Tyre fitters, in workshops and from roadside vans, need a portable tyre bead seater: a hand-held air tank that fires one blast between a tubeless tyre and its rim and throws the bead onto its seat.
We plan to sell 4,000 a year.

1. Filled to 0.8 MPa from a shop hose, it releases at least 140 litres of free air per shot. Half of that must be out within 0.15 s of being fully opened.
2. The blast must enter a gap of 28 mm between rim edge and tyre bead. The tool must locate on rim edges up to 16 mm thick and not skid off. Sidewalls may bulge 80 mm past the rim edge towards the user.
3. One person uses it: one hand holds, the other fires with no more than 120 N. The firing control survives 150 N at its end. The hold takes 400 N along the line of the blast without lasting bend.
4. The highest allowed pressure is 1.0 MPa. Every unit is proof tested at 1.5 MPa without lasting deformation.
5. Users will sometimes couple a 1.4 MPa supply by mistake. The tool must then keep itself below 1.1 MPa.
6. It fills through a 1/4 inch ISO 6150 B coupling; hose couplers measure up to 27 mm across. The air must stay in when the hose comes off.
7. The user can read the pressure, with 0.6 to 0.8 MPa in the middle third of the scale. Replacement gauges have R 1/4 taper threads.
8. Mass is at most 12.5 kg empty.
9. It goes into a van locker of 500 x 330 x 610 mm, ready to use.
10. It lives outdoors and in wet vans. Condensed water must drain without tools.
11. Works cost is at most 85 euro.

---

**How much air, and how fast**

A fill of 0.8 MPa releases 7.9 times the tank's volume as free air, so 140 litres needs at least 17.7 litres of tank. I take 19.8 litres, which gives 156.

The speed sets the bore. About 0.19 kg of air leaves per shot. Through a 32 mm port (8.0 cm²), with a flow coefficient of 0.65, it starts at about 1.1 kg/s. Half is gone in roughly 0.12 s, allowing for the falling pressure. A 25 mm port has 61 % of that area and takes about 0.17 s even from the smallest allowed tank, so it loses.

The same port sets the recoil: 1.27 x 0.9 MPa absolute x 804 mm², less the atmosphere's share, is about 0.84 kN at the start.

**A tank across the barrel**

The barrel can leave the tank's end or its side. Valve and barrel need 297 mm. In line with a tank 450 mm long that makes 747 mm, and the locker allows 610. A tank 320 mm across would be short enough, but stress grows with its diameter, and a grip on its side would stand over 30 mm farther from the line of the blast.

So the tank lies crosswise and the outlet rises from its mid-length. The tool measures 450 x 297 x 552 mm. The grip is on the front, and gauge and safety valve stand on top, 105 mm each side of the outlet.

**One sheet thickness for 1.5 MPa**

The shell is 253 mm outside, of 2.66 mm S235. Hoop stress at proof is 1.5 x 125 / 2.66 = 71 MPa. The ends govern. With a crown radius of 350 mm and a knuckle of 55 mm, the usual shape factor is 1.38, and 1.5 x 350 x 1.38 / (2 x 2.66) gives 136 MPa. In 1.5 mm sheet the same ends would reach 241 MPa, past the yield of 235. Sheet of 4 mm would make shell and heads alone weigh about 13 kg; at 2.66 mm they weigh about 8.7.

Shell, heads and rim lip share this thickness, which saves cost. The shell is laser cut with its ports, rolled and seam welded at the back, away from them. The heads are spun, each with a joggled rim that slips into the shell and backs the girth weld. The outlet stub and three threaded bosses are turned steel, with flared feet for the weld.

**Opening 32 mm by hand**

A piloted piston valve would open faster, but it needs a second valve and more sealed fits. The cost aim favours a quarter-turn ball valve.

Its body and cap are forged in brass CW617N, which at 4,000 a year saves much cutting from bar. A chromed brass ball of 50 mm floats between PTFE seats. An O-ring behind each seat, squeezed 20 %, presses it on the ball and takes up tolerances and wear.

I estimate about 4 N m to turn the ball and allow 8 for stiff seats. With the hand 85 mm out, that is 94 N. The stem goes in from inside, so its collar prevents blow-out. Its two flats let the lever fit only in line with the ball's bore. One lug on the valve's neck stops the lever at both ends of its 90 degrees.

**Getting air past the bead**

A round 42 mm barrel won't enter a 28 mm gap. I flatten the tube's end to 52 x 22 mm outside. Its opening there is 8.2 cm², the same as the 32.3 mm bore below it, so the mouth doesn't throttle the blast.

Behind the mouth sits a bent channel with a 19 mm gap, which straddles the rim's edge. Nozzle and inner leg together take 25 mm of the gap.

The tyre bulges on the lever's side, and the open lever points along the barrel. With 187 mm of barrel beyond the valve, the lever's tip stays 96 mm short of the rim's edge.

**Holding against the kick**

The grip is a strap of S355, 25 x 3.42 mm, with its wide face towards the palm. Under 400 N along the blast its legs twist, each with 400 x 153 / 8 = 7,600 N mm: 3 x 7,600 / (25 x 3.42²) is about 78 MPa in shear, against some 205 at yield. The rest of the recoil has to go into the tool's own mass.

**Filling, reading and relief**

The gauge, elbow, non-return valve for filling, coupling plug, O-rings, dome nut, washer and pull ring are bought. A 27 mm coupler on the plug clears the shell by 12.5 mm. A brass restrictor of 3.5 mm bore sits in the elbow's arm, and its flange keeps the filling air from driving it in. The gauge reads 0 to 16 bar and screws into an Rp 1/4 boss.

The safety valve is turned from brass. Its spring is compressed 4.8 mm at 4.55 N/mm, which gives 22 N. On a sealing circle of about 5.4 mm (22.9 mm²) that opens near 0.95 MPa. An adjuster corrects it on the bench at 0.2 MPa a turn. The poppet then lifts 2 mm, and two 4 mm holes let the air out.

**Order of assembly**

1. Weld the shell's seam, the stub and the bosses; then the heads and the handle. Proof test, degrease, dry and powder coat, with threads masked. Then plug the bosses, pour epoxy in through the stub, turn the tank until the whole inside is wet, drain it and let it cure.
2. Swage the nozzle onto the barrel base, flatten it, weld it and the lip, and coat them.
3. Build the main valve: first seat on its O-ring, stem from inside, ball, then the cap with the second seat. Stem O-ring, gland, lever and nut follow. Proof test the valve at 1.5 MPa.
4. Screw the main valve on first, because its lever sweeps over the bosses. Then fit the safety valve, gauge and fill line; the restrictor is stuck into the elbow before the fill valve goes on.
5. Leak test, screw in the barrel and stick on the warning label.

**Check against the brief**

1. Air: met, 156 litres. Speed: to be tested; the estimate is 0.12 s.
2. Gap: met, 25 mm used of 28. Rim edge: met, 19 mm channel for 16. Sidewall: met, 96 mm with the lever open. Skidding: missed by the sum. Held with 400 N, the 11 kg tool kicks back at about 40 m/s² and leaves the 11 mm deep channel within 0.03 s; the lip needs a catch behind the rim.
3. Firing force: to be tested; the allowance gives 94 N. Lever: to be tested; 150 N at its end puts about 1.3 kN on the stop. That is some 200 MPa in the lever's shoulder, of 355 at yield, but about 130 MPa at the root of the forged brass lug, close to its yield. The lug must be thicker. Hold: met at 400 N. It begins to yield near 1 kN, and at 1.0 MPa the kick reaches that too, so a user who braces rigidly against it could bend the strap, which calls for heavier stock.
4. Proof: to be tested on every tank. The sums give 136 MPa, without the ports, the welds or thinning in spinning. Those are still to be worked out, and the main valve needs its own proof test.
5. Overpressure: to be tested. I estimate that the safety valve passes about 2,000 l/min at 1.1 MPa. The line's 5 mm bore alone would admit just that from 1.4, with no margin, so a 3.5 mm restrictor sits in the elbow. It has (3.5 / 5)² = 0.49 of that bore's area and admits about 980 l/min; filling takes longer for it.
6. Coupling: met; the plug is ISO 6150 B, and a 27 mm coupler clears the girth weld by 11 mm. Holding the air: to be leak tested. A hand valve in the fill line would keep the air in only if the user shut it before uncoupling, so the fill valve is a non-return valve, which shuts by itself.
7. Gauge: met; the middle third runs from 5.3 to 10.7 bar. Replacements: met, R 1/4 fits the Rp 1/4 boss.
8. Mass: met, about 11 kg of 12.5.
9. Locker: met, 450 x 297 x 552 mm.
10. Draining: partly missed. Held nozzle down with the valve open, the tank drains through the flush outlet. The heads' joggled rims hold back a little water unless the tank is also tipped steeply each way. Bare steel inside would rust slowly. Rust weakens a pressure tank, so the inside is to be lined with epoxy (not in the model yet), which also seals the rims' laps; a lined tank is to be cut open to see that it does. The joggled rims back the girth welds; the label, still without lettering, is to tell the user to let the pressure off, then tip the tank each way with the valve open. Whether that brings out all the water is to be tried; if it doesn't, the rims must lose their inner step. Weather: not shown; the coated outside and its masked threads need a salt spray test.
11. Cost: not costed; parts and labour are to be priced against the 85 euro. The shared sheet, the hand valve and the bought fittings serve it; the lining adds to it.

Other trade-offs:
- The valve is only 76 mm long, so its main pipe threads engage 14 mm where the standard has 19 mm of useful thread.
- The valve body keeps 1.75 mm of wall at the upper socket's relief groove, and 1.15 if the forging wanders by 0.6. Whether wall and threads bear a knock on the barrel has to be worked out before release.
- The safety valve reseats only near 0.67 MPa, so a relieved tank loses part of its charge.

design.py (build123d, millimetres) builds the pieces and their assembly, and ends with product, the parts list, where each made piece names the folder of its shop programs. Its other words: bodies: what moves as one, the first standing still; joins: how the copies of a body hold; joints: a tree, each at 0 in the pose drawn; holds_by: the pair that keeps a setting, or hand, or load; stops: copies that meet at the end of a range; springs: their two ends; order: each copy with the way it comes from, and how far; show: about six seconds of the product at work; stands: false if it is held, hung or bolted down; set: formed after fitting; in_place: wound, tied or threaded where it sits; carries: the load of its use; yearly: how many are made in a year; spec: the ratings, loads, sizes and flows of such a product. Part 1 of 2:

FILE: design.py
"""Portable tyre bead seater: a 20 litre air tank, a 1 1/2 inch ball valve and a flat nozzle."""
from math import acos, asin, cos, degrees, pi, radians, tan

from build123d import *


# Standard faces, ISO 7-1: taper R threads wedge tight in parallel Rp sockets, with anaerobic sealant.
# They are drawn plain, at the diameter of the gauge plane, where they are hand-tight; the lathe cuts the taper.
TAPER = 1 / 16
PIPE, PIPE_CORE, PIPE_PITCH, PIPE_THREAD, PIPE_LEAD = 47.8, 45, 25.4 / 11, 19, 1.5  # size 1 1/2
PIPE_GAUGE = 10.4  # the standard's least gauge length, as the valve's sockets are short
PIPE_ENGAGED = 14  # 1 1/2 turns with the wrench; half a turn more or less sets the way that lever and lip face
PORT, PORT_CORE, PORT_PITCH, PORT_GAUGE, PORT_LEAD = 13.16, 11.8, 25.4 / 19, 6, 1  # size 1/4
PORT_ENGAGED, PORT_SHANK, RUNOUT = 8.5, 12, 2.2  # two turns with the wrench
EDGE = 0.5  # broken edges
DRAFT = 3  # forged walls
FINE_PITCH, FINE_RELIEF, FINE_DEPTH = 1, 1.6, 0.75  # fine metric threads and their relief grooves

# Tank
TANK_R, SHELL_L = 126.5, 292
WALL = 2.66  # 12 gauge
CROWN_R, KNUCKLE_R, SKIRT = 350, 55, 1.5
BEAD_H, RIM_R = 1.5, 6  # the head's shoulder stands as high as the cap of the girth weld
WELD_GAP = 0.3
LAP, LAP_LEAD = 12, 0.6  # the head's rim is joggled in under the shell and backs the butt weld
RIM_SEATED = 1.64  # the shell's end centres itself so far up the joggle
STUB_H, STUB_BORE, STUB_PORT = 45, 40, 49  # the bore flares to the port and ends flush: nozzle down, the tank drains
SADDLE_D, SADDLE_SAG = 56, 3.5
FOOT_RIM, FOOT_H = 2, 4.5  # stub and bosses have a flared foot, whose rim takes the fillet weld
BOSS_D, BOSS_H, FOOT_D = 20, 8, 30
PILOT_D, PILOT_L, PILOT_OVAL = 27, 5, 0.4  # its hole is cut oval, as rolling narrows the inner edge
RECESS_D, RECESS = 14, 2.5  # clears the run-out of a fitting's thread
BOSS_X, FILL_ANGLE = 105, 50
STRAP_T, STRAP_R = 3.42, 3.5  # handle and lever, 10 gauge
HANDLE_L, HANDLE_W, HANDLE_H = 156, 25, 42
HANDLE_FOOT = 12
LABEL_L, LABEL_T, LABEL_FROM = 250, 0.3, 22
LABEL_ARC = 55  # lower edge

# Main valve: heights from the ball's centre
BALL_D, BORE, PORT_EDGE, CHAMBER = 50, 32, 0.5, 51
SEAT_D, SEAT_BORE, SEAT_FACE, POCKET_D, POCKET_TOP, POCKET_FLOOR = 40.9, 33, 16, 41, 17.5, 20.5
LEAD_IN = 0.6  # chamfers that guide each seat into its pocket and the stem into its journal
SEAT_BACK, SEAT_BEDDED = POCKET_FLOOR - 0.15, 0.03  # the play behind each seat takes up the tolerances
SEAT_RING, SEAT_CORD, REBATE_D, REBATE_Z = 38, 1.5, 37, 19.3  # an O-ring, squeezed 20%, presses each seat on the ball with about 200 N
VALVE_TOP, VALVE_SEAM, VALVE_BOTTOM = 38, -26, -38  # the cap is tightened against the body at the seam
BODY_D, BELLY_D, WAIST_D = 57, 55, 51.5
STEP_Z, WAIST_Z, BLEND_R = -14, 19, 2
OCTAGON, OCTAGON_H, CORNER_D, END_FACE_D = 54, 11, 58, 52
SOCKET_DEPTH, SOCKET_RELIEF, SOCKET_RELIEF_D = 15.5, 2.5, 48
CAP_THREAD, CAP_CORE, CAP_THREAD_END, SHOULDER = 53, 52, -15.5, 3

# Stem and gland: heights along the stem from the ball's centre
STEM_BORE, STEM_D, STEM_COLLAR, STEM_FLATS = 12, 11.92, 16, 8.5
SLOT_W, SLOT_Z, TANG_W, TANG_Z = 7, 20.5, 6.8, 20.9
SLOT_L, SLOT_FLARE = 17, 15  # beyond the tang the slot's flanks open by this angle, and lead the ball onto it
COLLAR_Z, GASKET_Z, SPOT_Z, BOX_Z, RING_Z, GLAND_Z = 25.5, 27, 28, 30, 33.2, 37.5
SPOT_D, BOX_D, BOX_MOUTH_Z, RING_PLAY = 17, 16, 34.5, 0.2
CORD = 2.5  # O-ring 12 x 2.5: squeezed 18% between stem and box, which it fills to 75%
GASKET = STEM_BORE + 3 * RING_PLAY, SPOT_D - 2 * RING_PLAY, SPOT_Z - GASKET_Z  # bore, outside, height
NECK_D, NECK_Z = 23, 44
GLAND_THREAD, GLAND_CORE, GLAND_TAPPED = 18, 17, 8
FLANGE_D, FLANGE_TOP, GLAND_HEX, GLAND_TOP = 20, 45, 16, 48.6  # a slim socket for the hexagon passes the stop lug
LEVER_Z, STEM_TOP = 49, 63
NUT_THREAD, NUT_PITCH, NUT_RELIEF_D, NUT_RELIEF = 8, 1.25, 6.2, 2
WASHER_T = 1.6
FLATS_TOP = LEVER_Z + STRAP_T - 0.4
LUG_W, LUG_IN, LUG_OUT = 9, 12, 17

# Lever: square to the bore when shut
HEAD_R, STOP_REACH, ARM_W, HOLE_PLAY = 11, 15.5, 19, 0.25
HEAD_L, RAMP_L, ARM_L = 19, 22, 84
RAMP_ANGLE, ARM_ANGLE = 40, 10  # rise of the arm
GRIP_X, GRIP_WALL, GRIP_EDGE = 26, 1.5, 2
TRAVEL = 90

# Barrel
BASE_L, BASE_SHOULDER, BASE_NECK, CREASE_D, BASE_NECK_D = 63, 44, 54.5, 44, 42
BASE_BORE, SPIGOT_L = 32.3, 10
TUBE_D, NOZZLE_L, MOUTH_W = 42, 138, 52
TUBE_WALL, MOUTH_R = 2, 9.5
TUCK, TUCK_L, FLARE_FROM, FLARE_TO = 1.3, 4.5, 54, 114
SPIGOT_D = TUBE_D - 2 * TUBE_WALL - WELD_GAP
GROOVE_D, GROOVE_W = SPIGOT_D - 2 * TUCK, 3  # at the spigot's root; it takes the nozzle's foot
LIP_W, LIP_PROUD = 31, 3
LIP_GAP, LIP_LEG = 19, 14  # a 3/4 inch channel, which straddles the rim's edge

# Safety valve: heights from the underside of its hexagon
SMALL_HEX, RELIEF_H, LOCK_H = 14, 13, 2.5
INLET_D, CROWN_D, CROWN_Z, FLOOR_Z = 5, 5.8, 2, 1.3  # the seat is a raised crown round the inlet
VENT_D, VENT_Z, VENT_DEPTH = 4, 3.4, 2.1  # two vents: at 11 bar they pass 2000 l/min, twice what the fill line lets in from 14 bar
ADJUSTER_D, ADJUSTER_CORE, ADJUSTER_TAPPED = 12, 11, 7.5
ADJUSTER_Z, ADJUSTER_L, NOSE_L, NOSE_D, TIP_D = 7, 19, 7, 10.5, 9.5
NOSE_FLATS, NOSE_FLATS_L = 8, 3  # for a spanner
BREATHER_D, BREATHER_Z = 2, 13.9  # keeps the spring's room free of back pressure, so that the poppet pops
CUP_D, CUP_DEPTH, SEAL_D, SEAL_T, SEAL_SET = 7.5, 1.6, 7.3, 2, 0.2
SEAL_Z = CROWN_Z - SEAL_SET
POPPET_Z = SEAL_Z + SEAL_T - CUP_DEPTH
POPPET_D, POPPET_H, GUIDE_D, GUIDE_H, POPPET_L = 9, 2.8, 8.1, 6.8, 30  # guide and rod run 15 apart in the adjuster
ROD_D, ROD_HOLE, EYE_D, EYE_Z = 3.5, 3.7, 2, 27
SPRING_BORE, SPRING_D, SPRING_WIRE, SPRING_COILS = 8.2, 7.5, 1, 7
SPRING_L, SPRING_FREE = 13, 17.8  # 22 N on the crown: set to 0.95 MPa on the bench (0.2 MPa a turn), it reseats near 0.67
SPRING_Z = POPPET_Z + GUIDE_H
SPRING_ROOM = SPRING_Z + SPRING_L - ADJUSTER_Z
LIFT = ADJUSTER_Z - POPPET_Z - POPPET_H
PULL_R, PULL_WIRE = 7.5, 1.2

# Fill line, of bought fittings and a restrictor
ELBOW_HEX, ELBOW_BEND_R, ELBOW_RISE = 13.5, 6, 18
ARM_SHOULDER, ARM_END, LEG_SHOULDER, LEG_END = 15, 31, 12, ELBOW_RISE + RECESS + PORT_ENGAGED
FILL_BORE, DRILL_TIP, FILL_ENGAGED, FILL_PORT = 6, 2.8, 8, 11
RESTRICTOR_BORE, RESTRICTOR_D, RESTRICTOR_L = 3.5, 5.9, 6  # halves what a 14 bar supply can push in
RESTRICTOR_RIM_D, RESTRICTOR_RIM = 9, 1
FILL_L, FILL_HEX = 42, 19
FILL_ROOM, FILL_SEAT, FILL_FLOOR, FILL_OUTLET = 14, 7, -8, 11  # the poppet's room: diameter, both ends and the way out
FILL_HEAD_D, FILL_HEAD_H, FILL_WING_D, FILL_WING_T, FILL_LIFT = 7, 2, 13.8, 1.5, 3.5
FILL_X = ARM_END - FILL_ENGAGED + FILL_L / 2
PLUG_SHANK, PLUG_HEX_L, PLUG_BORE, PLUG_L, PLUG_ROOT = 15.5, 7, 5, 24, 0.8
# 1/4 inch industrial interchange plug, ISO 6150 B: (diameter, distance from the tip)
PLUG_NOSE = [(7, 0), (7.9, 0.5), (7.9, 5.4), (11, 7.5), (11, 8.5), (7.9, 10.1), (7.9, 12.9), (11, 14.5), (11, PLUG_L)]

# Gauge, nominal size 63, 0 to 16 bar
GAUGE_RISE, CASE_D, BEZEL_D, WINDOW_D, BEZEL_L = 40.5, 62, 68, 58, 8
GAUGE_FRONT, GAUGE_BACK, DIAL_Z, DIAL_T, WINDOW_T = 17, -13, 9, 0.8, 2
SCALE_R, SCALE_ZERO, SCALE_ARC, SCALE_BAR, PSI_PER_BAR = 18.5, 225, 270, 16, 14.5
TICK_W = 0.4
DIAL_SCREWS = [(-4.7, -14.5), (4.7, -14.5)]
SPINDLE_D, POINTER_L, POINTER_TAIL = 1.5, 24, 10.5

# Places
AXIS_Z = TANK_R + BEAD_H
BOSS_TOP = TANK_R + BOSS_H
FITTING_Z = BOSS_TOP - RECESS - PORT_ENGAGED + PORT_SHANK
BALL_Z = AXIS_Z + TANK_R + STUB_H - PIPE_ENGAGED - VALVE_BOTTOM
BASE_Z = BALL_Z + VALVE_TOP - PIPE_ENGAGED
MOUTH_Z = BASE_Z + BASE_L + NOZZLE_L
FRONT = Rot(90, 0, 0)  # turns a piece's z toward the user
TANK = Pos(0, 0, AXIS_Z)
VALVE = Pos(0, 0, BALL_Z)
STEM = VALVE * FRONT
RELIEF = TANK * Pos(BOSS_X, 0, FITTING_Z)
GAUGE = TANK * Pos(-BOSS_X, 0, FITTING_Z + GAUGE_RISE) * FRONT
FILL = TANK * Rot(FILL_ANGLE, 0, 0)
ELBOW = FILL * Pos(0, 0, BOSS_TOP + ELBOW_RISE)
FILL_VALVE = ELBOW * Pos(-FILL_X, 0, 0) * Rot(0, -90, 0)
UP = (Align.CENTER, Align.CENTER, Align.MIN)


def half_section(*points):
    """The sketch of a round piece, from (diameter, height) points."""
    with BuildSketch(Plane.XZ) as sketch:
        Polygon(*[(d / 2, z) for d, z in points], align=None)
    return sketch.sketch


def pipe_end(tip, way):
    """The lead of an R1 1/2 thread; way is the direction into the piece."""
    return [(PIPE - 2 * PIPE_LEAD, tip), (PIPE, tip + way * PIPE_LEAD)]


def port_shank(tip, shoulder=0):
    """An R1/4 thread, pointing down."""
    with BuildPart() as part:
        revolve(half_section((0, tip), (PORT - 2 * PORT_LEAD, tip), (PORT, tip + PORT_LEAD), (PORT, shoulder), (0, shoulder)))
    return part.part


def corners(flats):
    """A hexagon's width across its corners."""
    return flats / cos(radians(30))


def hex_chamfer(flats, face, way):
    """Where a 30 degree chamfer begins and ends on a hexagon's corners; way is the direction into the piece."""
    inner, outer = flats + EDGE, corners(flats) + EDGE
    return [(inner, face), (outer, face + way * (outer - inner) / 2 * tan(radians(30)))]


def hexagon(flats, low, high):
    """A spanner hexagon along z, its corners turned off at both ends."""
    with BuildPart() as part:
        with BuildSketch(Plane.XY.offset(low)):
            RegularPolygon(flats / 2, 6, major_radius=False)
        extrude(amount=high - low)
        revolve(half_section((0, low), *hex_chamfer(flats, low, 1), *hex_chamfer(flats, high, -1)[::-1], (0, high)), mode=Mode.INTERSECT)
    return part.part


def strip_section(points, thickness, radius):
    """The edge view of a bent strip in the xz plane, from the corners of its middle line."""
    with BuildSketch(Plane.XZ) as sketch:
        with BuildLine() as middle:
            FilletPolyline(*points, radius=radius + thickness / 2)
        trace(middle.line, line_width=thickness)
    return sketch.sketch


# ---------------------------------------------------------------- tank
def make_shell():
    """Rolled sheet; the butt weld runs along the back"""
    with BuildPart() as part:
        with BuildSketch(Plane.YZ):
            Circle(TANK_R)
            Circle(TANK_R - WALL, mode=Mode.SUBTRACT)
        extrude(amount=SHELL_L / 2, both=True)
        Cylinder(STUB_PORT / 2, 2 * TANK_R, align=UP, mode=Mode.SUBTRACT)
        with BuildSketch(Pos(-BOSS_X, 0), Pos(BOSS_X, 0), Rot(FILL_ANGLE, 0, 0)):
            SlotOverall(PILOT_D + WELD_GAP + PILOT_OVAL, PILOT_D + WELD_GAP, rotation=90)
        extrude(amount=2 * TANK_R, mode=Mode.SUBTRACT)
    return part.part


def head_section(depth):
    """All that lies more than depth under the head's outer skin; z = 0 is where the joggle begins to rise."""
    rise, fall = (degrees(acos(1 - step / (2 * RIM_R))) for step in (WELD_GAP + WALL + BEAD_H, BEAD_H))
    crown = degrees(asin((TANK_R - KNUCKLE_R) / (CROWN_R - KNUCKLE_R)))
    r, convex, concave = TANK_R - WALL - WELD_GAP - depth, RIM_R + WALL / 2 - depth, RIM_R - WALL / 2 + depth
    with BuildSketch(Plane.XZ) as sketch:
        with BuildLine():
            Polyline((0, -LAP), (r - LAP_LEAD, -LAP), (r, 0))
            joggle = JernArc((r, 0), (0, 1), concave, -rise)
            bead = JernArc(joggle @ 1, joggle % 1, convex, rise + fall)
            cove = JernArc(bead @ 1, bead % 1, concave, -fall)
            skirt = Line(cove @ 1, cove @ 1 + (0, SKIRT))
            knuckle = JernArc(skirt @ 1, (0, 1), KNUCKLE_R - depth, 90 - crown)
            dome = JernArc(knuckle @ 1, knuckle % 1, CROWN_R - depth, crown)
            Line(dome @ 1, (0, -LAP))
        make_face()
    return sketch.sketch


def make_head():
    with BuildPart() as part:
        revolve(head_section(0))
        revolve(head_section(WALL), mode=Mode.SUBTRACT)
    return part.part


def make_outlet_stub():
    """Its saddle sits on the shell, round the port; z = 0 is the shell's crown."""
    with BuildPart() as part:
        revolve(half_section((STUB_BORE, STUB_H), *pipe_end(STUB_H, -1), (PIPE, FOOT_H), (SADDLE_D, FOOT_RIM), (SADDLE_D, -SADDLE_SAG),
                             (STUB_PORT, -SADDLE_SAG), (STUB_PORT, -1), (STUB_BORE, FOOT_H)))
        with Locations(Pos(0, 0, -TANK_R) * Rot(0, 90, 0)):
            Cylinder(TANK_R, 2 * SADDLE_D, mode=Mode.SUBTRACT)
    return part.part


def make_boss():
    """A weld socket, Rp1/4: its pilot fills the hole in the shell, and a narrow shoulder sets its depth."""
    with BuildPart() as part:
        revolve(half_section((0, -PILOT_L), (PILOT_D, -PILOT_L), (PILOT_D, 0), (FOOT_D, 0), (FOOT_D, FOOT_RIM),
                             (BOSS_D, FOOT_H), (BOSS_D, BOSS_H - EDGE), (BOSS_D - 2 * EDGE, BOSS_H), (0, BOSS_H)))
        with Locations((0, 0, BOSS_H)):
            CounterBoreHole(PORT / 2, RECESS_D / 2, RECESS)
    return part.part


def make_carry_handle():
    leg, low, high = (HANDLE_L - STRAP_T) / 2, STRAP_T / 2, HANDLE_H - STRAP_T / 2
    toe = HANDLE_L / 2 + HANDLE_FOOT
    with BuildPart() as part:
        side = strip_section([(-toe, low), (-leg, low), (-leg, high), (leg, high), (leg, low), (toe, low)], STRAP_T, STRAP_R)
        extrude(side, HANDLE_W / 2, both=True)
    return part.part


def make_label():
    """The warning label, without its lettering."""
    with BuildPart() as part:
        with BuildSketch(Plane.XY):
            with Locations((0, -TANK_R - LABEL_T / 2)):
                Rectangle(LABEL_L, LABEL_T)
        revolve(axis=Axis.X, revolution_arc=LABEL_ARC)
    return part.part


# ---------------------------------------------------------------- main valve
def pipe_socket(face, way):
    """An Rp1 1/2 socket with its relief groove; way is the direction into the piece."""
    groove, floor = face + way * (SOCKET_DEPTH - SOCKET_RELIEF), face + way * SOCKET_DEPTH
    return half_section((0, face), (PIPE, face), (PIPE, groove), (SOCKET_RELIEF_D, groove), (SOCKET_RELIEF_D, floor), (0, floor))


def seat_pocket(way):
    """From its chamfered mouth to its floor, as (diameter, height); way is the direction from the ball."""
    return [(POCKET_D + 2 * LEAD_IN, way * POCKET_TOP), (POCKET_D, way * (POCKET_TOP + LEAD_IN)), (POCKET_D, way * POCKET_FLOOR)]


def body_forging(stock=0):
    """The outside of the valve body, with stock on its three ends."""
    low, top, under = VALVE_SEAM - stock, VALVE_TOP + stock, VALVE_TOP - OCTAGON_H
    with BuildPart() as part:
        with BuildSketch(Plane.XY.offset(under - 2)):
            RegularPolygon(OCTAGON / 2, 8, major_radius=False)
        extrude(amount=top - under + 2)
        revolve(half_section((0, under - 2), (WAIST_D, under - 2), (CORNER_D, under + 1), (CORNER_D, top), (0, top)), mode=Mode.INTERSECT)
        with BuildSketch(Plane.XZ) as barrel:
            Polygon((0, low), (BODY_D / 2, low), (BODY_D / 2, STEP_Z - 1), (BELLY_D / 2, STEP_Z + 1), (BELLY_D / 2, WAIST_Z - 3),
                    (WAIST_D / 2, WAIST_Z), (WAIST_D / 2, under - 2), (0, under - 2), align=None)
            fillet(barrel.vertices().filter_by_position(Axis.Y, STEP_Z - 2, WAIST_Z + 1), BLEND_R)
        revolve()
        with Locations(FRONT):
            Cylinder(NECK_D / 2, NECK_Z + stock, align=UP)
        fillet(part.edges(Select.NEW), BLEND_R)
        with BuildSketch(Plane.YZ):  # stop lug
            with Locations((0, -LUG_OUT)):
                Rectangle(LEVER_Z + STRAP_T, LUG_OUT - LUG_IN + 2, align=(Align.MAX, Align.MIN))
        extrude(amount=LUG_W / 2, both=True, taper=DRAFT)
    return part.part


def make_valve_body():
    with BuildPart() as part:
        add(body_forging())
        revolve(half_section((END_FACE_D, VALVE_TOP), (CORNER_D, VALVE_TOP - PIPE_LEAD), (CORNER_D, VALVE_TOP)), mode=Mode.SUBTRACT)
        revolve(half_section((0, VALVE_SEAM), (CAP_THREAD, VALVE_SEAM), (CAP_THREAD, CAP_THREAD_END), (CAP_CORE, CAP_THREAD_END),
                             (CAP_CORE, STEP_Z), (CHAMBER, STEP_Z + EDGE), (CHAMBER, POCKET_TOP - SHOULDER), (CHAMBER - 2 * SHOULDER, POCKET_TOP),
                             *seat_pocket(1), (0, POCKET_FLOOR)), mode=Mode.SUBTRACT)
        revolve(pipe_socket(VALVE_TOP, -1), mode=Mode.SUBTRACT)
        Hole(BORE / 2)
        # along the stem: inner spot face, journal, stuffing box, gland thread and room for the lever's head
        steps = [(SPOT_D, 0, SPOT_Z), (STEM_BORE, SPOT_Z, BOX_Z), (BOX_D, BOX_Z, BOX_MOUTH_Z), (GLAND_CORE, BOX_MOUTH_Z, NECK_Z),
                 (GLAND_THREAD, NECK_Z - GLAND_TAPPED, NECK_Z), (2 * LUG_IN, NECK_Z, STEM_TOP)]
        for d, low, high in steps:
            with Locations(FRONT * Pos(0, 0, low)):
                Cylinder(d / 2, high - low, align=UP, mode=Mode.SUBTRACT)
        with Locations(FRONT * Pos(0, 0, BOX_MOUTH_Z)):  # 30 degree lead-in for the O-ring
            Cone(GLAND_CORE / 2 - tan(radians(30)), GLAND_CORE / 2, 1, align=(Align.CENTER, Align.CENTER, Align.MAX), mode=Mode.SUBTRACT)
    return part.part


def cap_octagon(stock=0):
    with BuildPart() as part:
        with BuildSketch(Plane.XY.offset(VALVE_BOTTOM + OCTAGON_H)):
            RegularPolygon(OCTAGON / 2, 8, major_radius=False)
        extrude(amount=-OCTAGON_H - stock, taper=DRAFT)
    return part.part


def make_valve_cap():
    flange, groove, root = VALVE_BOTTOM + OCTAGON_H, VALVE_SEAM + FINE_RELIEF, CAP_THREAD - 2 * FINE_DEPTH
    with BuildPart() as part:
        add(cap_octagon())
        revolve(half_section((END_FACE_D, VALVE_BOTTOM), (CORNER_D, VALVE_BOTTOM + PIPE_LEAD), (CORNER_D, VALVE_BOTTOM)), mode=Mode.SUBTRACT)
        revolve(half_section((BODY_D, flange), (BODY_D, flange - EDGE), (CORNER_D + 1, flange - PIPE_LEAD), (CORNER_D + 1, flange)), mode=Mode.SUBTRACT)
        revolve(half_section((0, flange), (BODY_D, flange), (BODY_D, VALVE_SEAM), (root, VALVE_SEAM), (root, groove),
                             (CAP_THREAD, groove), (CAP_THREAD, -POCKET_TOP - FINE_DEPTH), (root, -POCKET_TOP),
                             *seat_pocket(-1), (0, -POCKET_FLOOR)))
        revolve(pipe_socket(VALVE_BOTTOM, 1), mode=Mode.SUBTRACT)
        Hole(BORE / 2)
    return part.part

def make_ball():
    """Bored along z; the drive slot runs across the bore, so that the shut ball floats onto its seat."""
    with BuildPart() as part:
        with BuildSketch(Plane.XZ) as section:
            Circle(BALL_D / 2)
            split(bisect_by=Plane.YZ.offset(BORE / 2))
            fillet(section.vertices().group_by(Axis.X)[0], PORT_EDGE)  # rounded, so that they don't shave the seats
        revolve()
        with BuildSketch(Plane.XZ.offset(SLOT_Z)):
            Rectangle(BALL_D, SLOT_W)
            with PolarLocations(SLOT_L / 2, 2):
                mouth = SLOT_W / 2 + BALL_D / 2 * tan(radians(SLOT_FLARE))
                Polygon((0, -SLOT_W / 2), (BALL_D / 2, -mouth), (BALL_D / 2, mouth), (0, SLOT_W / 2), align=None)
        extrude(amount=BALL_D / 2, mode=Mode.SUBTRACT)
    return part.part


def make_seat():
    with BuildPart() as part:
        revolve(half_section((SEAT_BORE, SEAT_FACE), (SEAT_D, SEAT_FACE), (SEAT_D, REBATE_Z), (REBATE_D, REBATE_Z),
                             (REBATE_D, SEAT_BACK), (SEAT_BORE, SEAT_BACK)))
        Sphere(BALL_D / 2 - SEAT_BEDDED, mode=Mode.SUBTRACT)
    return part.part

def o_ring(bore, cord):
    with BuildPart() as part:
        Torus((bore + cord) / 2, cord / 2)
    return part.part


def make_seat_o_ring():
    return o_ring(SEAT_RING, SEAT_CORD)


def make_stem():
    """Its two flats lie along the ball's bore, so the lever fits only where it shows the bore's way."""
    groove = FLATS_TOP + NUT_RELIEF
    with BuildPart() as part:
        revolve(half_section((0, TANG_Z), (STEM_COLLAR, TANG_Z), (STEM_COLLAR, GASKET_Z), (STEM_D, GASKET_Z), (STEM_D, FLATS_TOP - LEAD_IN),
                             (STEM_D - 2 * LEAD_IN, FLATS_TOP), (NUT_RELIEF_D, FLATS_TOP), (NUT_RELIEF_D, groove), (NUT_THREAD, groove),
                             (NUT_THREAD, STEM_TOP - 1), (NUT_THREAD - 2, STEM_TOP), (0, STEM_TOP)))
        for width, length, low, high in (TANG_W, 1.5 * STEM_COLLAR, TANG_Z, COLLAR_Z), (2 * STEM_D, STEM_FLATS, LEVER_Z, FLATS_TOP):
            with BuildSketch(Plane.XY.offset(low)):
                Circle(STEM_COLLAR)
                Rectangle(width, length, mode=Mode.SUBTRACT)
            extrude(amount=high - low, mode=Mode.SUBTRACT)
    return part.part


def plain_ring(inside, outside, height):
    with BuildPart() as part:
        Cylinder(outside / 2, height, align=UP)
        Hole(inside / 2)
    return part.part


def make_stem_gasket():
    """Takes the thrust of the stem, which the air presses outward; the O-ring behind it does the sealing."""
    return plain_ring(*GASKET)


def make_stem_o_ring():
    return o_ring(STEM_BORE, CORD)


def make_gland():
    """Tightened down on the neck: its nose closes the O-ring's groove, and its bore is the stem's bearing."""
    groove, root, nose = NECK_Z - FINE_RELIEF, GLAND_THREAD - 2 * FINE_DEPTH, BOX_D - RING_PLAY
    with BuildPart() as part:
        revolve(half_section((0, RING_Z), (nose, RING_Z), (nose, GLAND_Z - (root - nose) / 2), (GLAND_THREAD, GLAND_Z + FINE_DEPTH),
                             (GLAND_THREAD, groove), (root, groove), (root, NECK_Z), (FLANGE_D, NECK_Z), (FLANGE_D, FLANGE_TOP), (0, FLANGE_TOP)))
        with BuildSketch(Plane.XY.offset(FLANGE_TOP)):
            RegularPolygon(GLAND_HEX / 2, 6, major_radius=False)
        extrude(amount=GLAND_TOP - FLANGE_TOP)
        Hole(STEM_BORE / 2, GLAND_TOP)
    return part.part


def stop_head(radius, reach, lug):
    """A lever's head: a quadrant between two shoulders, which meet a lug at -y a quarter turn apart."""
    with BuildSketch() as sketch:
        Circle(radius)
        Polygon((-reach, lug / 2), (lug / 2, lug / 2), (lug / 2, -reach), (radius, -reach), (radius, radius), (-reach, radius), align=None)
    return sketch.sketch


def lever_line(beyond=0):
    """Corners of the lever's middle line, in (x, z)."""
    knee = Vector(HEAD_L, STRAP_T / 2)
    elbow = knee + Vector(RAMP_L, 0).rotate(Axis.Z, RAMP_ANGLE)
    return [Vector(HEAD_R, STRAP_T / 2), knee, elbow, elbow + Vector(ARM_L + beyond, 0).rotate(Axis.Z, ARM_ANGLE)]


def lever_head():
    with BuildSketch() as sketch:
        add(stop_head(HEAD_R, STOP_REACH, LUG_W))
        Polygon((HEAD_R, -HEAD_R), (HEAD_L - 3, -ARM_W / 2), (HEAD_L - 3, ARM_W / 2), (HEAD_R, HEAD_R), align=None)
        fillet([v for v in sketch.vertices() if (v.X < 1 - STOP_REACH and v.Y > HEAD_R - 1) or (v.Y < 1 - STOP_REACH and v.X > HEAD_R - 1)], 2)
        with BuildSketch(mode=Mode.SUBTRACT):
            Circle((STEM_D + HOLE_PLAY) / 2)
            Rectangle(2 * STEM_D, STEM_FLATS + HOLE_PLAY, mode=Mode.INTERSECT)
    return sketch.sketch


def tip_edges(part):
    """The two edges across the thickness at the +x end of a strip."""
    return part.faces().sort_by(Axis.X)[-1].edges().sort_by(SortBy.LENGTH)[:2]


def make_lever():
    with BuildPart() as part:
        extrude(strip_section(lever_line(), STRAP_T, STRAP_R), ARM_W / 2, both=True)
        fillet(tip_edges(part), ARM_W / 2 - EDGE)
        extrude(lever_head(), STRAP_T, dir=(0, 0, 1))
    return part.part


def grip_outside():
    with BuildPart() as part:
        extrude(strip_section(lever_line(GRIP_WALL), STRAP_T + 2 * GRIP_WALL, STRAP_R - GRIP_WALL), ARM_W / 2 + GRIP_WALL, both=True)
        fillet(tip_edges(part), ARM_W / 2 + GRIP_WALL - EDGE)
        split(bisect_by=Plane.YZ.offset(GRIP_X))
        rim = [e for e in part.edges() if e.center().X > GRIP_X + 0.1 and e.is_interior is False and abs((e % 0.5).dot(Vector(0, 0, 1))) < 0.7]
        fillet([e for e in rim if abs(e.center().Y) > 1 or e.length < 2], GRIP_EDGE)
    return part.part


def make_grip():
    with BuildPart() as part:
        add(grip_outside())
        add(make_lever(), mode=Mode.SUBTRACT)
    return part.part


def make_washer():
    """ISO 7089 M8."""
    return plain_ring(8.4, 16, WASHER_T)


def make_dome_nut():
    """DIN 1587 M8."""
    flats, hex_h, dome_r, height, tapped = 13, 6.4, 6.15, 16, 9.6
    with BuildPart() as part:
        add(hexagon(flats, 0, hex_h))
        Cylinder(dome_r, height - dome_r, align=UP)
        with Locations((0, 0, height - dome_r)):
            Sphere(dome_r)
        Cylinder(NUT_THREAD / 2, tapped, align=UP, mode=Mode.SUBTRACT)
    return part.part


# ---------------------------------------------------------------- barrel
def make_barrel_base():
    with BuildPart() as part:
        with BuildSketch(Plane.XZ):
            with BuildLine():
                Polyline([(d / 2, z) for d, z in [
                    (CREASE_D, BASE_NECK), (BASE_NECK_D, BASE_NECK), (BASE_NECK_D, BASE_L - EDGE), (BASE_NECK_D - 2 * EDGE, BASE_L),
                    (GROOVE_D, BASE_L), (GROOVE_D, BASE_L + GROOVE_W), (SPIGOT_D, BASE_L + GROOVE_W), (SPIGOT_D, BASE_L + SPIGOT_L),
                    (BASE_BORE, BASE_L + SPIGOT_L), (BASE_BORE, 0), *pipe_end(0, 1), (PIPE, BASE_SHOULDER)]])
                TangentArc((PIPE / 2, BASE_SHOULDER), (CREASE_D / 2, BASE_NECK), tangent=(0, 1))
            make_face()
        revolve()
    return part.part


def nozzle_size(z):
    """Width, thickness and corner radius at height z: the tube keeps its girth as it is flattened."""
    s = min(max((z - FLARE_FROM) / (FLARE_TO - FLARE_FROM), 0), 1)
    s = 0.005 + 0.995 * s * s * (3 - 2 * s)
    width, radius = TUBE_D + s * (MOUTH_W - TUBE_D), TUBE_D / 2 + s * (MOUTH_R - TUBE_D / 2)
    return width, pi * TUBE_D / 2 - width + (4 - pi) * radius, radius


def nozzle_section(z, depth):
    """The wall at height z, necked in by depth."""
    width, thick, radius = nozzle_size(z)
    with BuildSketch(Plane.XY.offset(z)) as sketch:
        for under, mode in (depth, Mode.ADD), (depth + TUBE_WALL, Mode.SUBTRACT):
            RectangleRounded(width - 2 * under, thick - 2 * under, radius - under, mode=mode)
    return sketch.sketch


def make_nozzle():
    """One tube, pushed on round; then its foot is swaged into the base's groove and its mouth is flattened over a mandrel."""
    with BuildPart() as part:
        loft([nozzle_section(0, TUCK), nozzle_section(GROOVE_W, TUCK / 10), nozzle_section(TUCK_L, 0)])
        loft([nozzle_section(TUCK_L + (NOZZLE_L - TUCK_L) * i / 11, 0) for i in range(12)])
    return part.part


def make_rim_lip():
    """z = 0 is the mouth; the channel opens the way of the blast, and x points away from the nozzle."""
    near, far, low = WALL / 2, LIP_GAP + 1.5 * WALL, LIP_PROUD - LIP_LEG + WALL / 2
    with BuildPart() as part:
        extrude(strip_section([(near, LIP_PROUD), (near, low), (far, low), (far, LIP_PROUD)], WALL, WALL), LIP_W / 2, both=True)
    return part.part


# ---------------------------------------------------------------- safety valve
def make_relief_body():
    with BuildPart() as part:
        add(hexagon(SMALL_HEX, 0, RELIEF_H))
        add(port_shank(-PORT_SHANK))
        with Locations((0, 0, RELIEF_H)):
            Hole(ADJUSTER_CORE / 2, RELIEF_H - FLOOR_Z)
            Hole(ADJUSTER_D / 2, ADJUSTER_TAPPED)
        Cylinder(CROWN_D / 2, CROWN_Z, align=UP)
        Hole(INLET_D / 2)
        with Locations(*[Rot(0, 0, turn) * Pos(0, -SMALL_HEX / 2, VENT_Z) * FRONT for turn in (0, 180)]):
            Hole(VENT_D / 2, VENT_DEPTH)
    return part.part


def make_poppet():
    with BuildPart() as part:
        revolve(half_section((0, CUP_DEPTH), (CUP_D, CUP_DEPTH), (CUP_D, 0), (POPPET_D, 0), (POPPET_D, POPPET_H), (GUIDE_D, POPPET_H),
                             (GUIDE_D, GUIDE_H), (ROD_D, GUIDE_H), (ROD_D, POPPET_L - EDGE), (ROD_D - 2 * EDGE, POPPET_L), (0, POPPET_L)))
        with Locations(Pos(0, 0, EYE_Z) * Rot(0, 90, 0)):
            Hole(EYE_D / 2)
    return part.part


def make_poppet_seal():
    """A flat disc; the brass crown fixes the circle that the air acts on."""
    with BuildPart() as part:
        Cylinder(SEAL_D / 2, SEAL_T, align=UP)
    return part.part


def make_spring():
    return plain_ring(SPRING_D - 2 * SPRING_WIRE, SPRING_D, SPRING_L)


def adjuster_nose():
    """From the tip down to the thread, as (diameter, height)."""
    return [(TIP_D, ADJUSTER_L), (NOSE_D, ADJUSTER_L - NOSE_FLATS_L), (NOSE_D, ADJUSTER_L - NOSE_L + FINE_DEPTH), (ADJUSTER_D, ADJUSTER_L - NOSE_L)]


def make_adjuster():
    with BuildPart() as part:
        revolve(half_section((0, ADJUSTER_L), *adjuster_nose(), (ADJUSTER_D, FINE_DEPTH), (ADJUSTER_D - 2 * FINE_DEPTH, 0), (0, 0)))
        Cylinder(SPRING_BORE / 2, SPRING_ROOM, align=UP, mode=Mode.SUBTRACT)
        Hole(ROD_HOLE / 2)
        with Locations(Pos(0, 0, BREATHER_Z) * Rot(0, 90, 0)):
            Hole(BREATHER_D / 2)
        with BuildSketch(Plane.XY.offset(ADJUSTER_L)):
            Circle(ADJUSTER_D)
            Rectangle(NOSE_FLATS, 1.5 * ADJUSTER_D, mode=Mode.SUBTRACT)
        extrude(amount=-NOSE_FLATS_L, mode=Mode.SUBTRACT)
    return part.part


def make_lock_nut():
    with BuildPart() as part:
        add(hexagon(SMALL_HEX, 0, LOCK_H))
        Hole(ADJUSTER_D / 2)
    return part.part


def make_pull_ring():
    with BuildPart() as part:
        Torus(PULL_R, PULL_WIRE / 2)
    return part.part


# ---------------------------------------------------------------- fill line
def make_elbow():
    """A six-sided middle; the arm runs along -x, the leg along -z."""
    r = corners(ELBOW_HEX) / 2
    with BuildPart() as part:
        with BuildSketch(Plane.XZ) as plan:
            Polygon((r, r), (-ARM_END, r), (-ARM_END, -r), (-r, -r), (-r, -LEG_END), (r, -LEG_END), align=None)
            fillet(plan.vertices().sort_by_distance((r, r, 0))[0], ELBOW_BEND_R)
        extrude(amount=ELBOW_HEX / 2, both=True, taper=30)
        split(bisect_by=Plane.YZ.offset(-ARM_SHOULDER))
        split(bisect_by=Plane.XY.offset(-LEG_SHOULDER))
        for way, shoulder, end in (Rot(0, 90, 0), ARM_SHOULDER, ARM_END), (Rot(0, 0, 0), LEG_SHOULDER, LEG_END):
            add(way * port_shank(-end, -shoulder))
            revolve(way * half_section((0, DRILL_TIP), (FILL_BORE, 1), (FILL_BORE, -end), (0, -end)), Axis.Z.located(way), mode=Mode.SUBTRACT)
    return part.part


def make_plug():
    tip = PLUG_HEX_L + PLUG_L
    with BuildPart() as part:
        add(hexagon(SMALL_HEX, 0, PLUG_HEX_L))
        add(port_shank(-PLUG_SHANK))
        revolve(half_section((0, tip), *[(d, tip - back) for d, back in PLUG_NOSE], (0, PLUG_HEX_L)))
        fillet(part.edges().filter_by_position(Axis.Z, PLUG_HEX_L - 0.01, PLUG_HEX_L + 0.01).filter_by(lambda e: e.is_interior), PLUG_ROOT)
        Hole(PLUG_BORE / 2)
    return part.part


def make_restrictor():
    """Its flange lies on the end of the elbow's arm, at z = 0."""
    with BuildPart() as part:
        revolve(half_section((RESTRICTOR_BORE, -RESTRICTOR_L), (RESTRICTOR_D, -RESTRICTOR_L), (RESTRICTOR_D, 0), (RESTRICTOR_RIM_D, 0),
                             (RESTRICTOR_RIM_D, RESTRICTOR_RIM), (RESTRICTOR_BORE, RESTRICTOR_RIM)))
    return part.part


def make_fill_valve():
    """Bought non-return valve; the air enters at the top and leaves at the bottom."""
    end = FILL_L / 2
    with BuildPart() as part:
        add(hexagon(FILL_HEX, -end, end))
        revolve(half_section((0, -end), (PORT, -end), (PORT, FILL_PORT - end), (FILL_OUTLET, FILL_PORT - end), (FILL_OUTLET, FILL_FLOOR),
                             (FILL_ROOM, FILL_FLOOR), (FILL_ROOM, FILL_SEAT), (PLUG_BORE, FILL_SEAT), (PLUG_BORE, end - FILL_PORT),
                             (PORT, end - FILL_PORT), (PORT, end), (0, end)), mode=Mode.SUBTRACT)
    return part.part


def make_fill_poppet():
    """The moving part of the fill valve: the air passes between its four wings. Its rubber face and light spring aren't drawn."""
    low = FILL_FLOOR + FILL_LIFT
    with BuildPart() as part:
        with BuildSketch(Plane.XY.offset(low)):
            Rectangle(FILL_WING_D, FILL_WING_T)
            Rectangle(FILL_WING_T, FILL_WING_D)
        extrude(amount=FILL_SEAT - FILL_HEAD_H - low)
        with Locations((0, 0, FILL_SEAT - FILL_HEAD_H)):
            Cylinder(FILL_HEAD_D / 2, FILL_HEAD_H, align=UP)
    return part.part


# ---------------------------------------------------------------- gauge, bought
def make_gauge_case():
    with BuildPart() as part:
        with Locations((0, 0, GAUGE_BACK)):
            Cylinder(CASE_D / 2, GAUGE_FRONT - GAUGE_BACK - BEZEL_L, align=UP)
        with Locations((0, 0, GAUGE_FRONT - BEZEL_L)):
            Cylinder(BEZEL_D / 2, BEZEL_L, align=UP)
        rims = part.edges().filter_by(GeomType.CIRCLE).sort_by(Axis.Z)
        fillet([rims[0], rims[-1]], 3.5)
        with Locations((0, 0, GAUGE_FRONT)):
            Hole(WINDOW_D / 2, GAUGE_FRONT - DIAL_Z + DIAL_T)
        for x, y in DIAL_SCREWS:
            with Locations((x, y, DIAL_Z)):
                Hole(1, 4)
    return part.part


def make_gauge_socket():
    with BuildPart() as part:
        with Locations(FRONT * Pos(0, 0, GAUGE_RISE)):
            Box(SMALL_HEX, SMALL_HEX, GAUGE_RISE / 2, align=(Align.CENTER, Align.CENTER, Align.MAX))
        add(Rot(-90, 0, 0) * port_shank(-GAUGE_RISE - PORT_SHANK, -GAUGE_RISE))
        with Locations(FRONT * Pos(0, 0, GAUGE_RISE + PORT_SHANK)):
            Hole(1.5, PORT_SHANK + 5)
        Cylinder(CASE_D / 2, CASE_D, mode=Mode.SUBTRACT)
    return part.part


def make_gauge_dial():
    """Inner scale in steps of 0.2 bar, outer scale in steps of 5 psi."""
    # rows of ticks: step in bar, distance of their middle from the scale's circle, length
    rows = [(0.2, -1.3, 1.8), (1, -1.7, 2.6), (2, -2.15, 3.5), (5 / PSI_PER_BAR, 1.6, 2), (20 / PSI_PER_BAR, 2.35, 3.5)]
    with BuildPart() as part:
        Cylinder(WINDOW_D / 2, DIAL_T, align=(Align.CENTER, Align.CENTER, Align.MAX))
        Hole(SPINDLE_D / 2 + 0.05)
        with Locations(*DIAL_SCREWS):
            Hole(1)
        with BuildSketch():
            for step, offset, length in rows:
                count = int(SCALE_BAR / step) + 1
                with PolarLocations(SCALE_R + offset, count, SCALE_ZERO, -SCALE_ARC * step * count / SCALE_BAR):
                    Rectangle(length, TICK_W)
        extrude(amount=-DIAL_T / 2, mode=Mode.SUBTRACT)
    return part.part


def make_dial_screw():
    with BuildPart() as part:
        Cylinder(1.7, 1.2, align=UP)
        fillet(part.edges().sort_by(Axis.Z)[-1], 0.8)
        with Locations((0, 0, 1.2)):
            Box(2, 0.5, 1.2, mode=Mode.SUBTRACT)
            Box(0.5, 2, 1.2, mode=Mode.SUBTRACT)
        Cylinder(1, 3, align=(Align.CENTER, Align.CENTER, Align.MAX))
    return part.part


def make_gauge_window():
    with BuildPart() as part:
        Cylinder(WINDOW_D / 2, WINDOW_T, align=UP)
    return part.part


def make_gauge_pointer():
    with BuildPart() as part:
        with Locations((0, 0, -DIAL_T)):
            Cylinder(SPINDLE_D / 2, 4, align=UP)
        with BuildSketch(Plane.XY.offset(2)):
            Circle(2.8)
            Polygon((POINTER_L, 0.2), (0, 1.1), (-5, 1.1), (-POINTER_TAIL, 3.3), (-POINTER_TAIL, -3.3), (-5, -1.1), (0, -1.1), (POINTER_L, -0.2), align=None)
        extrude(amount=0.6)
    return part.part


if __name__ == "__main__":
    head, boss, seat, seat_o_ring, dial_screw = make_head(), make_boss(), make_seat(), make_seat_o_ring(), make_dial_screw()

    assembly = Compound(children=[
        TANK * make_shell(),  # Shell-1
        TANK * Rot(0, -90, 0) * Pos(0, 0, SHELL_L / 2 - RIM_SEATED) * head,  # Head-1
        TANK * Rot(0, 90, 0) * Pos(0, 0, SHELL_L / 2 - RIM_SEATED) * head,  # Head-2
        TANK * Pos(0, 0, TANK_R) * make_outlet_stub(),  # Outlet stub-1
        TANK * Pos(-BOSS_X, 0, TANK_R) * boss,  # Boss-1
        TANK * Pos(BOSS_X, 0, TANK_R) * boss,  # Boss-2
        FILL * Pos(0, 0, TANK_R) * boss,  # Boss-3
        TANK * FRONT * Pos(0, 0, TANK_R) * make_carry_handle(),  # Carry handle-1
        TANK * Rot(LABEL_FROM, 0, 0) * make_label(),  # Label-1
        VALVE * make_valve_body(),  # Valve body-1
        VALVE * make_valve_cap(),  # Valve cap-1
        VALVE * Rot(0, 90, 0) * make_ball(),  # Ball-1
        VALVE * seat,  # Seat-1
        VALVE * Rot(180, 0, 0) * seat,  # Seat-2
        *[VALVE * Pos(0, 0, way * (REBATE_Z + POCKET_FLOOR) / 2) * seat_o_ring for way in (1, -1)],  # Seat O-ring
        STEM * make_stem(),  # Stem-1
        STEM * Pos(0, 0, GASKET_Z) * make_stem_gasket(),  # Stem gasket-1
        STEM * Pos(0, 0, (BOX_Z + RING_Z) / 2) * make_stem_o_ring(),  # Stem O-ring-1
        STEM * make_gland(),  # Gland-1
        STEM * Pos(0, 0, LEVER_Z) * make_lever(),  # Lever-1
        STEM * Pos(0, 0, LEVER_Z) * make_grip(),  # Grip-1
        STEM * Pos(0, 0, LEVER_Z + STRAP_T) * make_washer(),  # Washer-1
        STEM * Pos(0, 0, LEVER_Z + STRAP_T + WASHER_T) * make_dome_nut(),  # Dome nut-1
        Pos(0, 0, BASE_Z) * make_barrel_base(),  # Barrel base-1
        Pos(0, 0, BASE_Z + BASE_L) * make_nozzle(),  # Nozzle-1
        Pos(0, nozzle_size(NOZZLE_L)[1] / 2 + 0.1, MOUTH_Z) * Rot(0, 0, 90) * make_rim_lip(),  # Rim lip-1
        RELIEF * make_relief_body(),  # Relief body-1
        RELIEF * Pos(0, 0, POPPET_Z) * make_poppet(),  # Poppet-1
        RELIEF * Pos(0, 0, SEAL_Z) * make_poppet_seal(),  # Poppet seal-1
        RELIEF * Pos(0, 0, SPRING_Z) * make_spring(),  # Spring-1
        RELIEF * Pos(0, 0, ADJUSTER_Z) * make_adjuster(),  # Adjuster-1
        RELIEF * Pos(0, 0, RELIEF_H) * make_lock_nut(),  # Lock nut-1
        RELIEF * Pos(0, PULL_R - 0.1, POPPET_Z + EYE_Z) * make_pull_ring(),  # Pull ring-1
        ELBOW * make_elbow(),  # Elbow-1
        ELBOW * Pos(-ARM_END, 0, 0) * Rot(0, -90, 0) * make_restrictor(),  # Restrictor-1
        FILL_VALVE * make_fill_valve(),  # Fill valve-1
        FILL_VALVE * make_fill_poppet(),  # Fill poppet-1
        FILL_VALVE * Pos(0, 0, FILL_L / 2 - FILL_ENGAGED + PLUG_SHANK) * make_plug(),  # Plug-1
        GAUGE * make_gauge_case(),  # Gauge case-1
        GAUGE * make_gauge_socket(),  # Gauge socket-1
        GAUGE * Pos(0, 0, DIAL_Z) * make_gauge_dial(),  # Gauge dial-1
        *[GAUGE * Pos(x, y, DIAL_Z) * dial_screw for x, y in DIAL_SCREWS],  # Dial screw
        GAUGE * Pos(0, 0, GAUGE_FRONT - WINDOW_T - 1) * make_gauge_window(),  # Gauge window-1
        GAUGE * Pos(0, 0, DIAL_Z) * Rot(0, 0, SCALE_ZERO) * make_gauge_pointer(),  # Gauge pointer-1
    ])


def spot(place, x=0, y=0, z=0):
    return [round(v, 3) for v in (place * Pos(x, y, z)).position]


def thread(male, d, pitch, start, end, axis=(0, 0, 1)):
    return {"male": male, "d": d, "pitch": pitch, "from": [start * v for v in axis], "to": [end * v for v in axis]}


def made(folder, material, finish, *threads):
    return {"folder": folder, "material": material, "finish": finish, **({"threads": list(threads)} if threads else {})}


def put(copy, way, travel):
    return {"put": [copy], "from": way, "travel": travel}


STEEL, STRAP_STEEL, BRASS, FORGED, BLACK = "mild steel S235", "structural steel S355", "brass C360", "brass CW617N", "#161616 paint"
GAUGE_UNIT = "liquid-filled pressure gauge 63 mm, 0 to 16 bar, R1/4"
FILL_UNIT = "non-return valve Rp1/4 female, 16 bar"
X, Y, Z = [1, 0, 0], [0, 1, 0], [0, 0, 1]
LEFT, NEAR, DOWN = [-1, 0, 0], [0, -1, 0], [0, 0, -1]
FILL_WAY = spot(Rot(FILL_ANGLE, 0, 0), z=1)

product = {
    "name": "Tyre bead seater",
    "yearly": 4000,
    "pieces": {
        "Shell": made("shell", STEEL, BLACK),
        "Head": made("head", STEEL, BLACK),
        "Outlet stub": made("outlet_stub", STEEL, BLACK, thread(True, PIPE, PIPE_PITCH, STUB_H, STUB_H - PIPE_THREAD)),
        "Boss": made("boss", STEEL, BLACK, thread(False, PORT, PORT_PITCH, BOSS_H - RECESS, -PILOT_L)),
        "Carry handle": made("carry_handle", STRAP_STEEL, BLACK),
        "Label": made("label", "PVC", "#d23c3c plastic"),  # white film printed red
        "Valve body": made("valve_body", FORGED, "brass", thread(False, PIPE, PIPE_PITCH, VALVE_TOP, VALVE_TOP - SOCKET_DEPTH + SOCKET_RELIEF),
                           thread(False, CAP_THREAD, FINE_PITCH, VALVE_SEAM, CAP_THREAD_END),
                           thread(False, GLAND_THREAD, FINE_PITCH, NECK_Z, NECK_Z - GLAND_TAPPED, NEAR)),
        "Valve cap": made("valve_cap", FORGED, "brass", thread(False, PIPE, PIPE_PITCH, VALVE_BOTTOM, VALVE_BOTTOM + SOCKET_DEPTH - SOCKET_RELIEF),
                          thread(True, CAP_THREAD, FINE_PITCH, -POCKET_TOP, VALVE_SEAM + FINE_RELIEF)),
        "Ball": made("ball", BRASS, "chrome"),
        "Seat": made("seat", "PTFE", "white plastic"),
        "Seat O-ring": {"bought": "ORING 38x1.5", "material": "rubber NBR"},
        "Stem": made("stem", BRASS, "brass", thread(True, NUT_THREAD, NUT_PITCH, STEM_TOP, FLATS_TOP + NUT_RELIEF)),
        "Stem gasket": made("stem_gasket", "PTFE", "white plastic"),
        "Stem O-ring": {"bought": "ORING 12x2.5", "material": "rubber NBR"},
        "Gland": made("gland", BRASS, "brass", thread(True, GLAND_THREAD, FINE_PITCH, GLAND_Z, NECK_Z - FINE_RELIEF)),
        "Lever": made("lever", STRAP_STEEL, "zinc steel"),
        "Grip": made("grip", "PVC", "#12995a plastic"),
        "Washer": {"bought": "ISO7089 M8"},
        "Dome nut": {"bought": "DIN1587 M8", "finish": "chrome"},
        "Barrel base": made("barrel_base", STEEL, BLACK, thread(True, PIPE, PIPE_PITCH, 0, PIPE_THREAD)),
        "Nozzle": {**made("nozzle", STEEL, BLACK), "set": True},
        "Rim lip": made("rim_lip", STEEL, BLACK),
        "Relief body": made("relief_body", BRASS, "brass", thread(True, PORT, PORT_PITCH, -PORT_SHANK, -RUNOUT),
                            thread(False, ADJUSTER_D, FINE_PITCH, RELIEF_H, RELIEF_H - ADJUSTER_TAPPED)),
        "Poppet": made("poppet", BRASS, "brass"),
        "Poppet seal": made("poppet_seal", "rubber NBR", "black rubber"),
        "Spring": made("spring", "stainless steel 304", "stainless steel"),
        "Adjuster": made("adjuster", BRASS, "brass", thread(True, ADJUSTER_D, FINE_PITCH, 0, ADJUSTER_L - NOSE_L)),
        "Lock nut": made("lock_nut", BRASS, "brass", thread(False, ADJUSTER_D, FINE_PITCH, 0, LOCK_H)),
        "Pull ring": {"bought": "split ring 16 mm", "material": "stainless steel 304", "finish": "stainless steel", "grams": 0.5},
        "Elbow": {"bought": "male elbow R1/4 x R1/4", "material": "brass", "finish": "brass", "grams": 55,
                  "threads": [thread(True, PORT, PORT_PITCH, ARM_END, ARM_SHOULDER + RUNOUT, LEFT),
                              thread(True, PORT, PORT_PITCH, LEG_END, LEG_SHOULDER + RUNOUT, DOWN)]},
        "Plug": {"bought": "coupling plug ISO 6150 B 1/4 inch, male R1/4", "material": "steel", "finish": "chrome", "grams": 31,
                 "threads": [thread(True, PORT, PORT_PITCH, -PLUG_SHANK, -RUNOUT)]},
        "Restrictor": made("restrictor", BRASS, "brass"),
        "Fill valve": {"bought": FILL_UNIT, "material": "brass", "finish": "brass", "grams": 64,
                       "threads": [thread(False, PORT, PORT_PITCH, FILL_L / 2, FILL_L / 2 - FILL_PORT, way) for way in (Z, DOWN)]},
        "Fill poppet": {"bought": FILL_UNIT, "material": "brass", "finish": "brass", "grams": 4},
        "Gauge case": {"bought": GAUGE_UNIT, "material": "stainless steel 304", "finish": "chrome", "grams": 140,  # polished
                       "threads": [{"male": False, "d": 2, "pitch": 0.4, "from": [x, y, DIAL_Z - DIAL_T], "to": [x, y, DIAL_Z - 4]} for x, y in DIAL_SCREWS]},
        "Gauge socket": {"bought": GAUGE_UNIT, "material": "brass", "finish": "brass", "grams": 31,
                         "threads": [thread(True, PORT, PORT_PITCH, GAUGE_RISE + RUNOUT, GAUGE_RISE + PORT_SHANK, NEAR)]},
        "Gauge dial": {"bought": GAUGE_UNIT, "material": "aluminium", "finish": "white paint", "inside": "black paint", "grams": 5},
        "Dial screw": {"bought": GAUGE_UNIT, "material": "stainless steel 304", "finish": "stainless steel", "grams": 0.15,
                       "threads": [thread(True, 2, 0.4, 0, -3)]},
        "Gauge window": {"bought": GAUGE_UNIT, "material": "PC", "finish": "clear", "grams": 6},
        "Gauge pointer": {"bought": GAUGE_UNIT, "material": "aluminium", "finish": "black paint", "grams": 0.3},
    },
    "bodies": {
        "tank": [],
        "lever": ["Ball-1", "Stem-1", "Lever-1", "Grip-1", "Washer-1", "Dome nut-1"],
        "fill poppet": ["Fill poppet-1"],
        "poppet": ["Poppet-1", "Poppet seal-1", "Pull ring-1"],
        "pointer": ["Gauge pointer-1"],
    },
    "joins": [
        # MIG, gas-tight all round on the tank: the girth seams are full butt welds on the heads' joggles, the others fillets
        *[[copy, "Shell-1", "weld"] for copy in ("Head-1", "Head-2", "Outlet stub-1", "Boss-1", "Boss-2", "Boss-3", "Carry handle-1")],
        ["Nozzle-1", "Barrel base-1", "weld"], ["Rim lip-1", "Nozzle-1", "weld"],
        ["Label-1", "Shell-1", "glue"], ["Grip-1", "Lever-1", "overmould"],
        ["Poppet seal-1", "Poppet-1", "glue"],
        ["Restrictor-1", "Elbow-1", "glue"],
        ["Pull ring-1", "Poppet-1", "linked"],
        ["Gauge window-1", "Gauge case-1", "crimp"],
        # anaerobic sealant or locker in threads that are tightened; on the adjuster it seals the setting
        *[[inner, outer, "glue"] for inner, outer in [
            ("Outlet stub-1", "Valve cap-1"), ("Valve cap-1", "Valve body-1"), ("Barrel base-1", "Valve body-1"), ("Stem-1", "Dome nut-1"),
            ("Gland-1", "Valve body-1"), ("Adjuster-1", "Relief body-1"), ("Gauge socket-1", "Boss-1"), ("Relief body-1", "Boss-2"),
            ("Elbow-1", "Boss-3"), ("Elbow-1", "Fill valve-1"), ("Plug-1", "Fill valve-1")]],
    ],
    "joints": [
        {"name": "blast", "type": "hinge", "on": "tank", "moves": "lever", "at": spot(VALVE), "axis": NEAR, "range": [0, TRAVEL],
         "holds_by": ["Seat-1", "Ball-1"]},
        {"name": "fill", "type": "slide", "on": "tank", "moves": "fill poppet", "at": spot(FILL_VALVE), "axis": X,
         "range": [0, FILL_LIFT], "holds_by": "load"},  # the tank's air holds it shut
        {"name": "relief", "type": "slide", "on": "tank", "moves": "poppet", "at": spot(RELIEF), "axis": Z, "range": [0, LIFT]},
        {"name": "pressure", "type": "hinge", "on": "tank", "moves": "pointer", "at": spot(GAUGE), "axis": Y, "range": [0, SCALE_ARC],
         "holds_by": "load"},
    ],
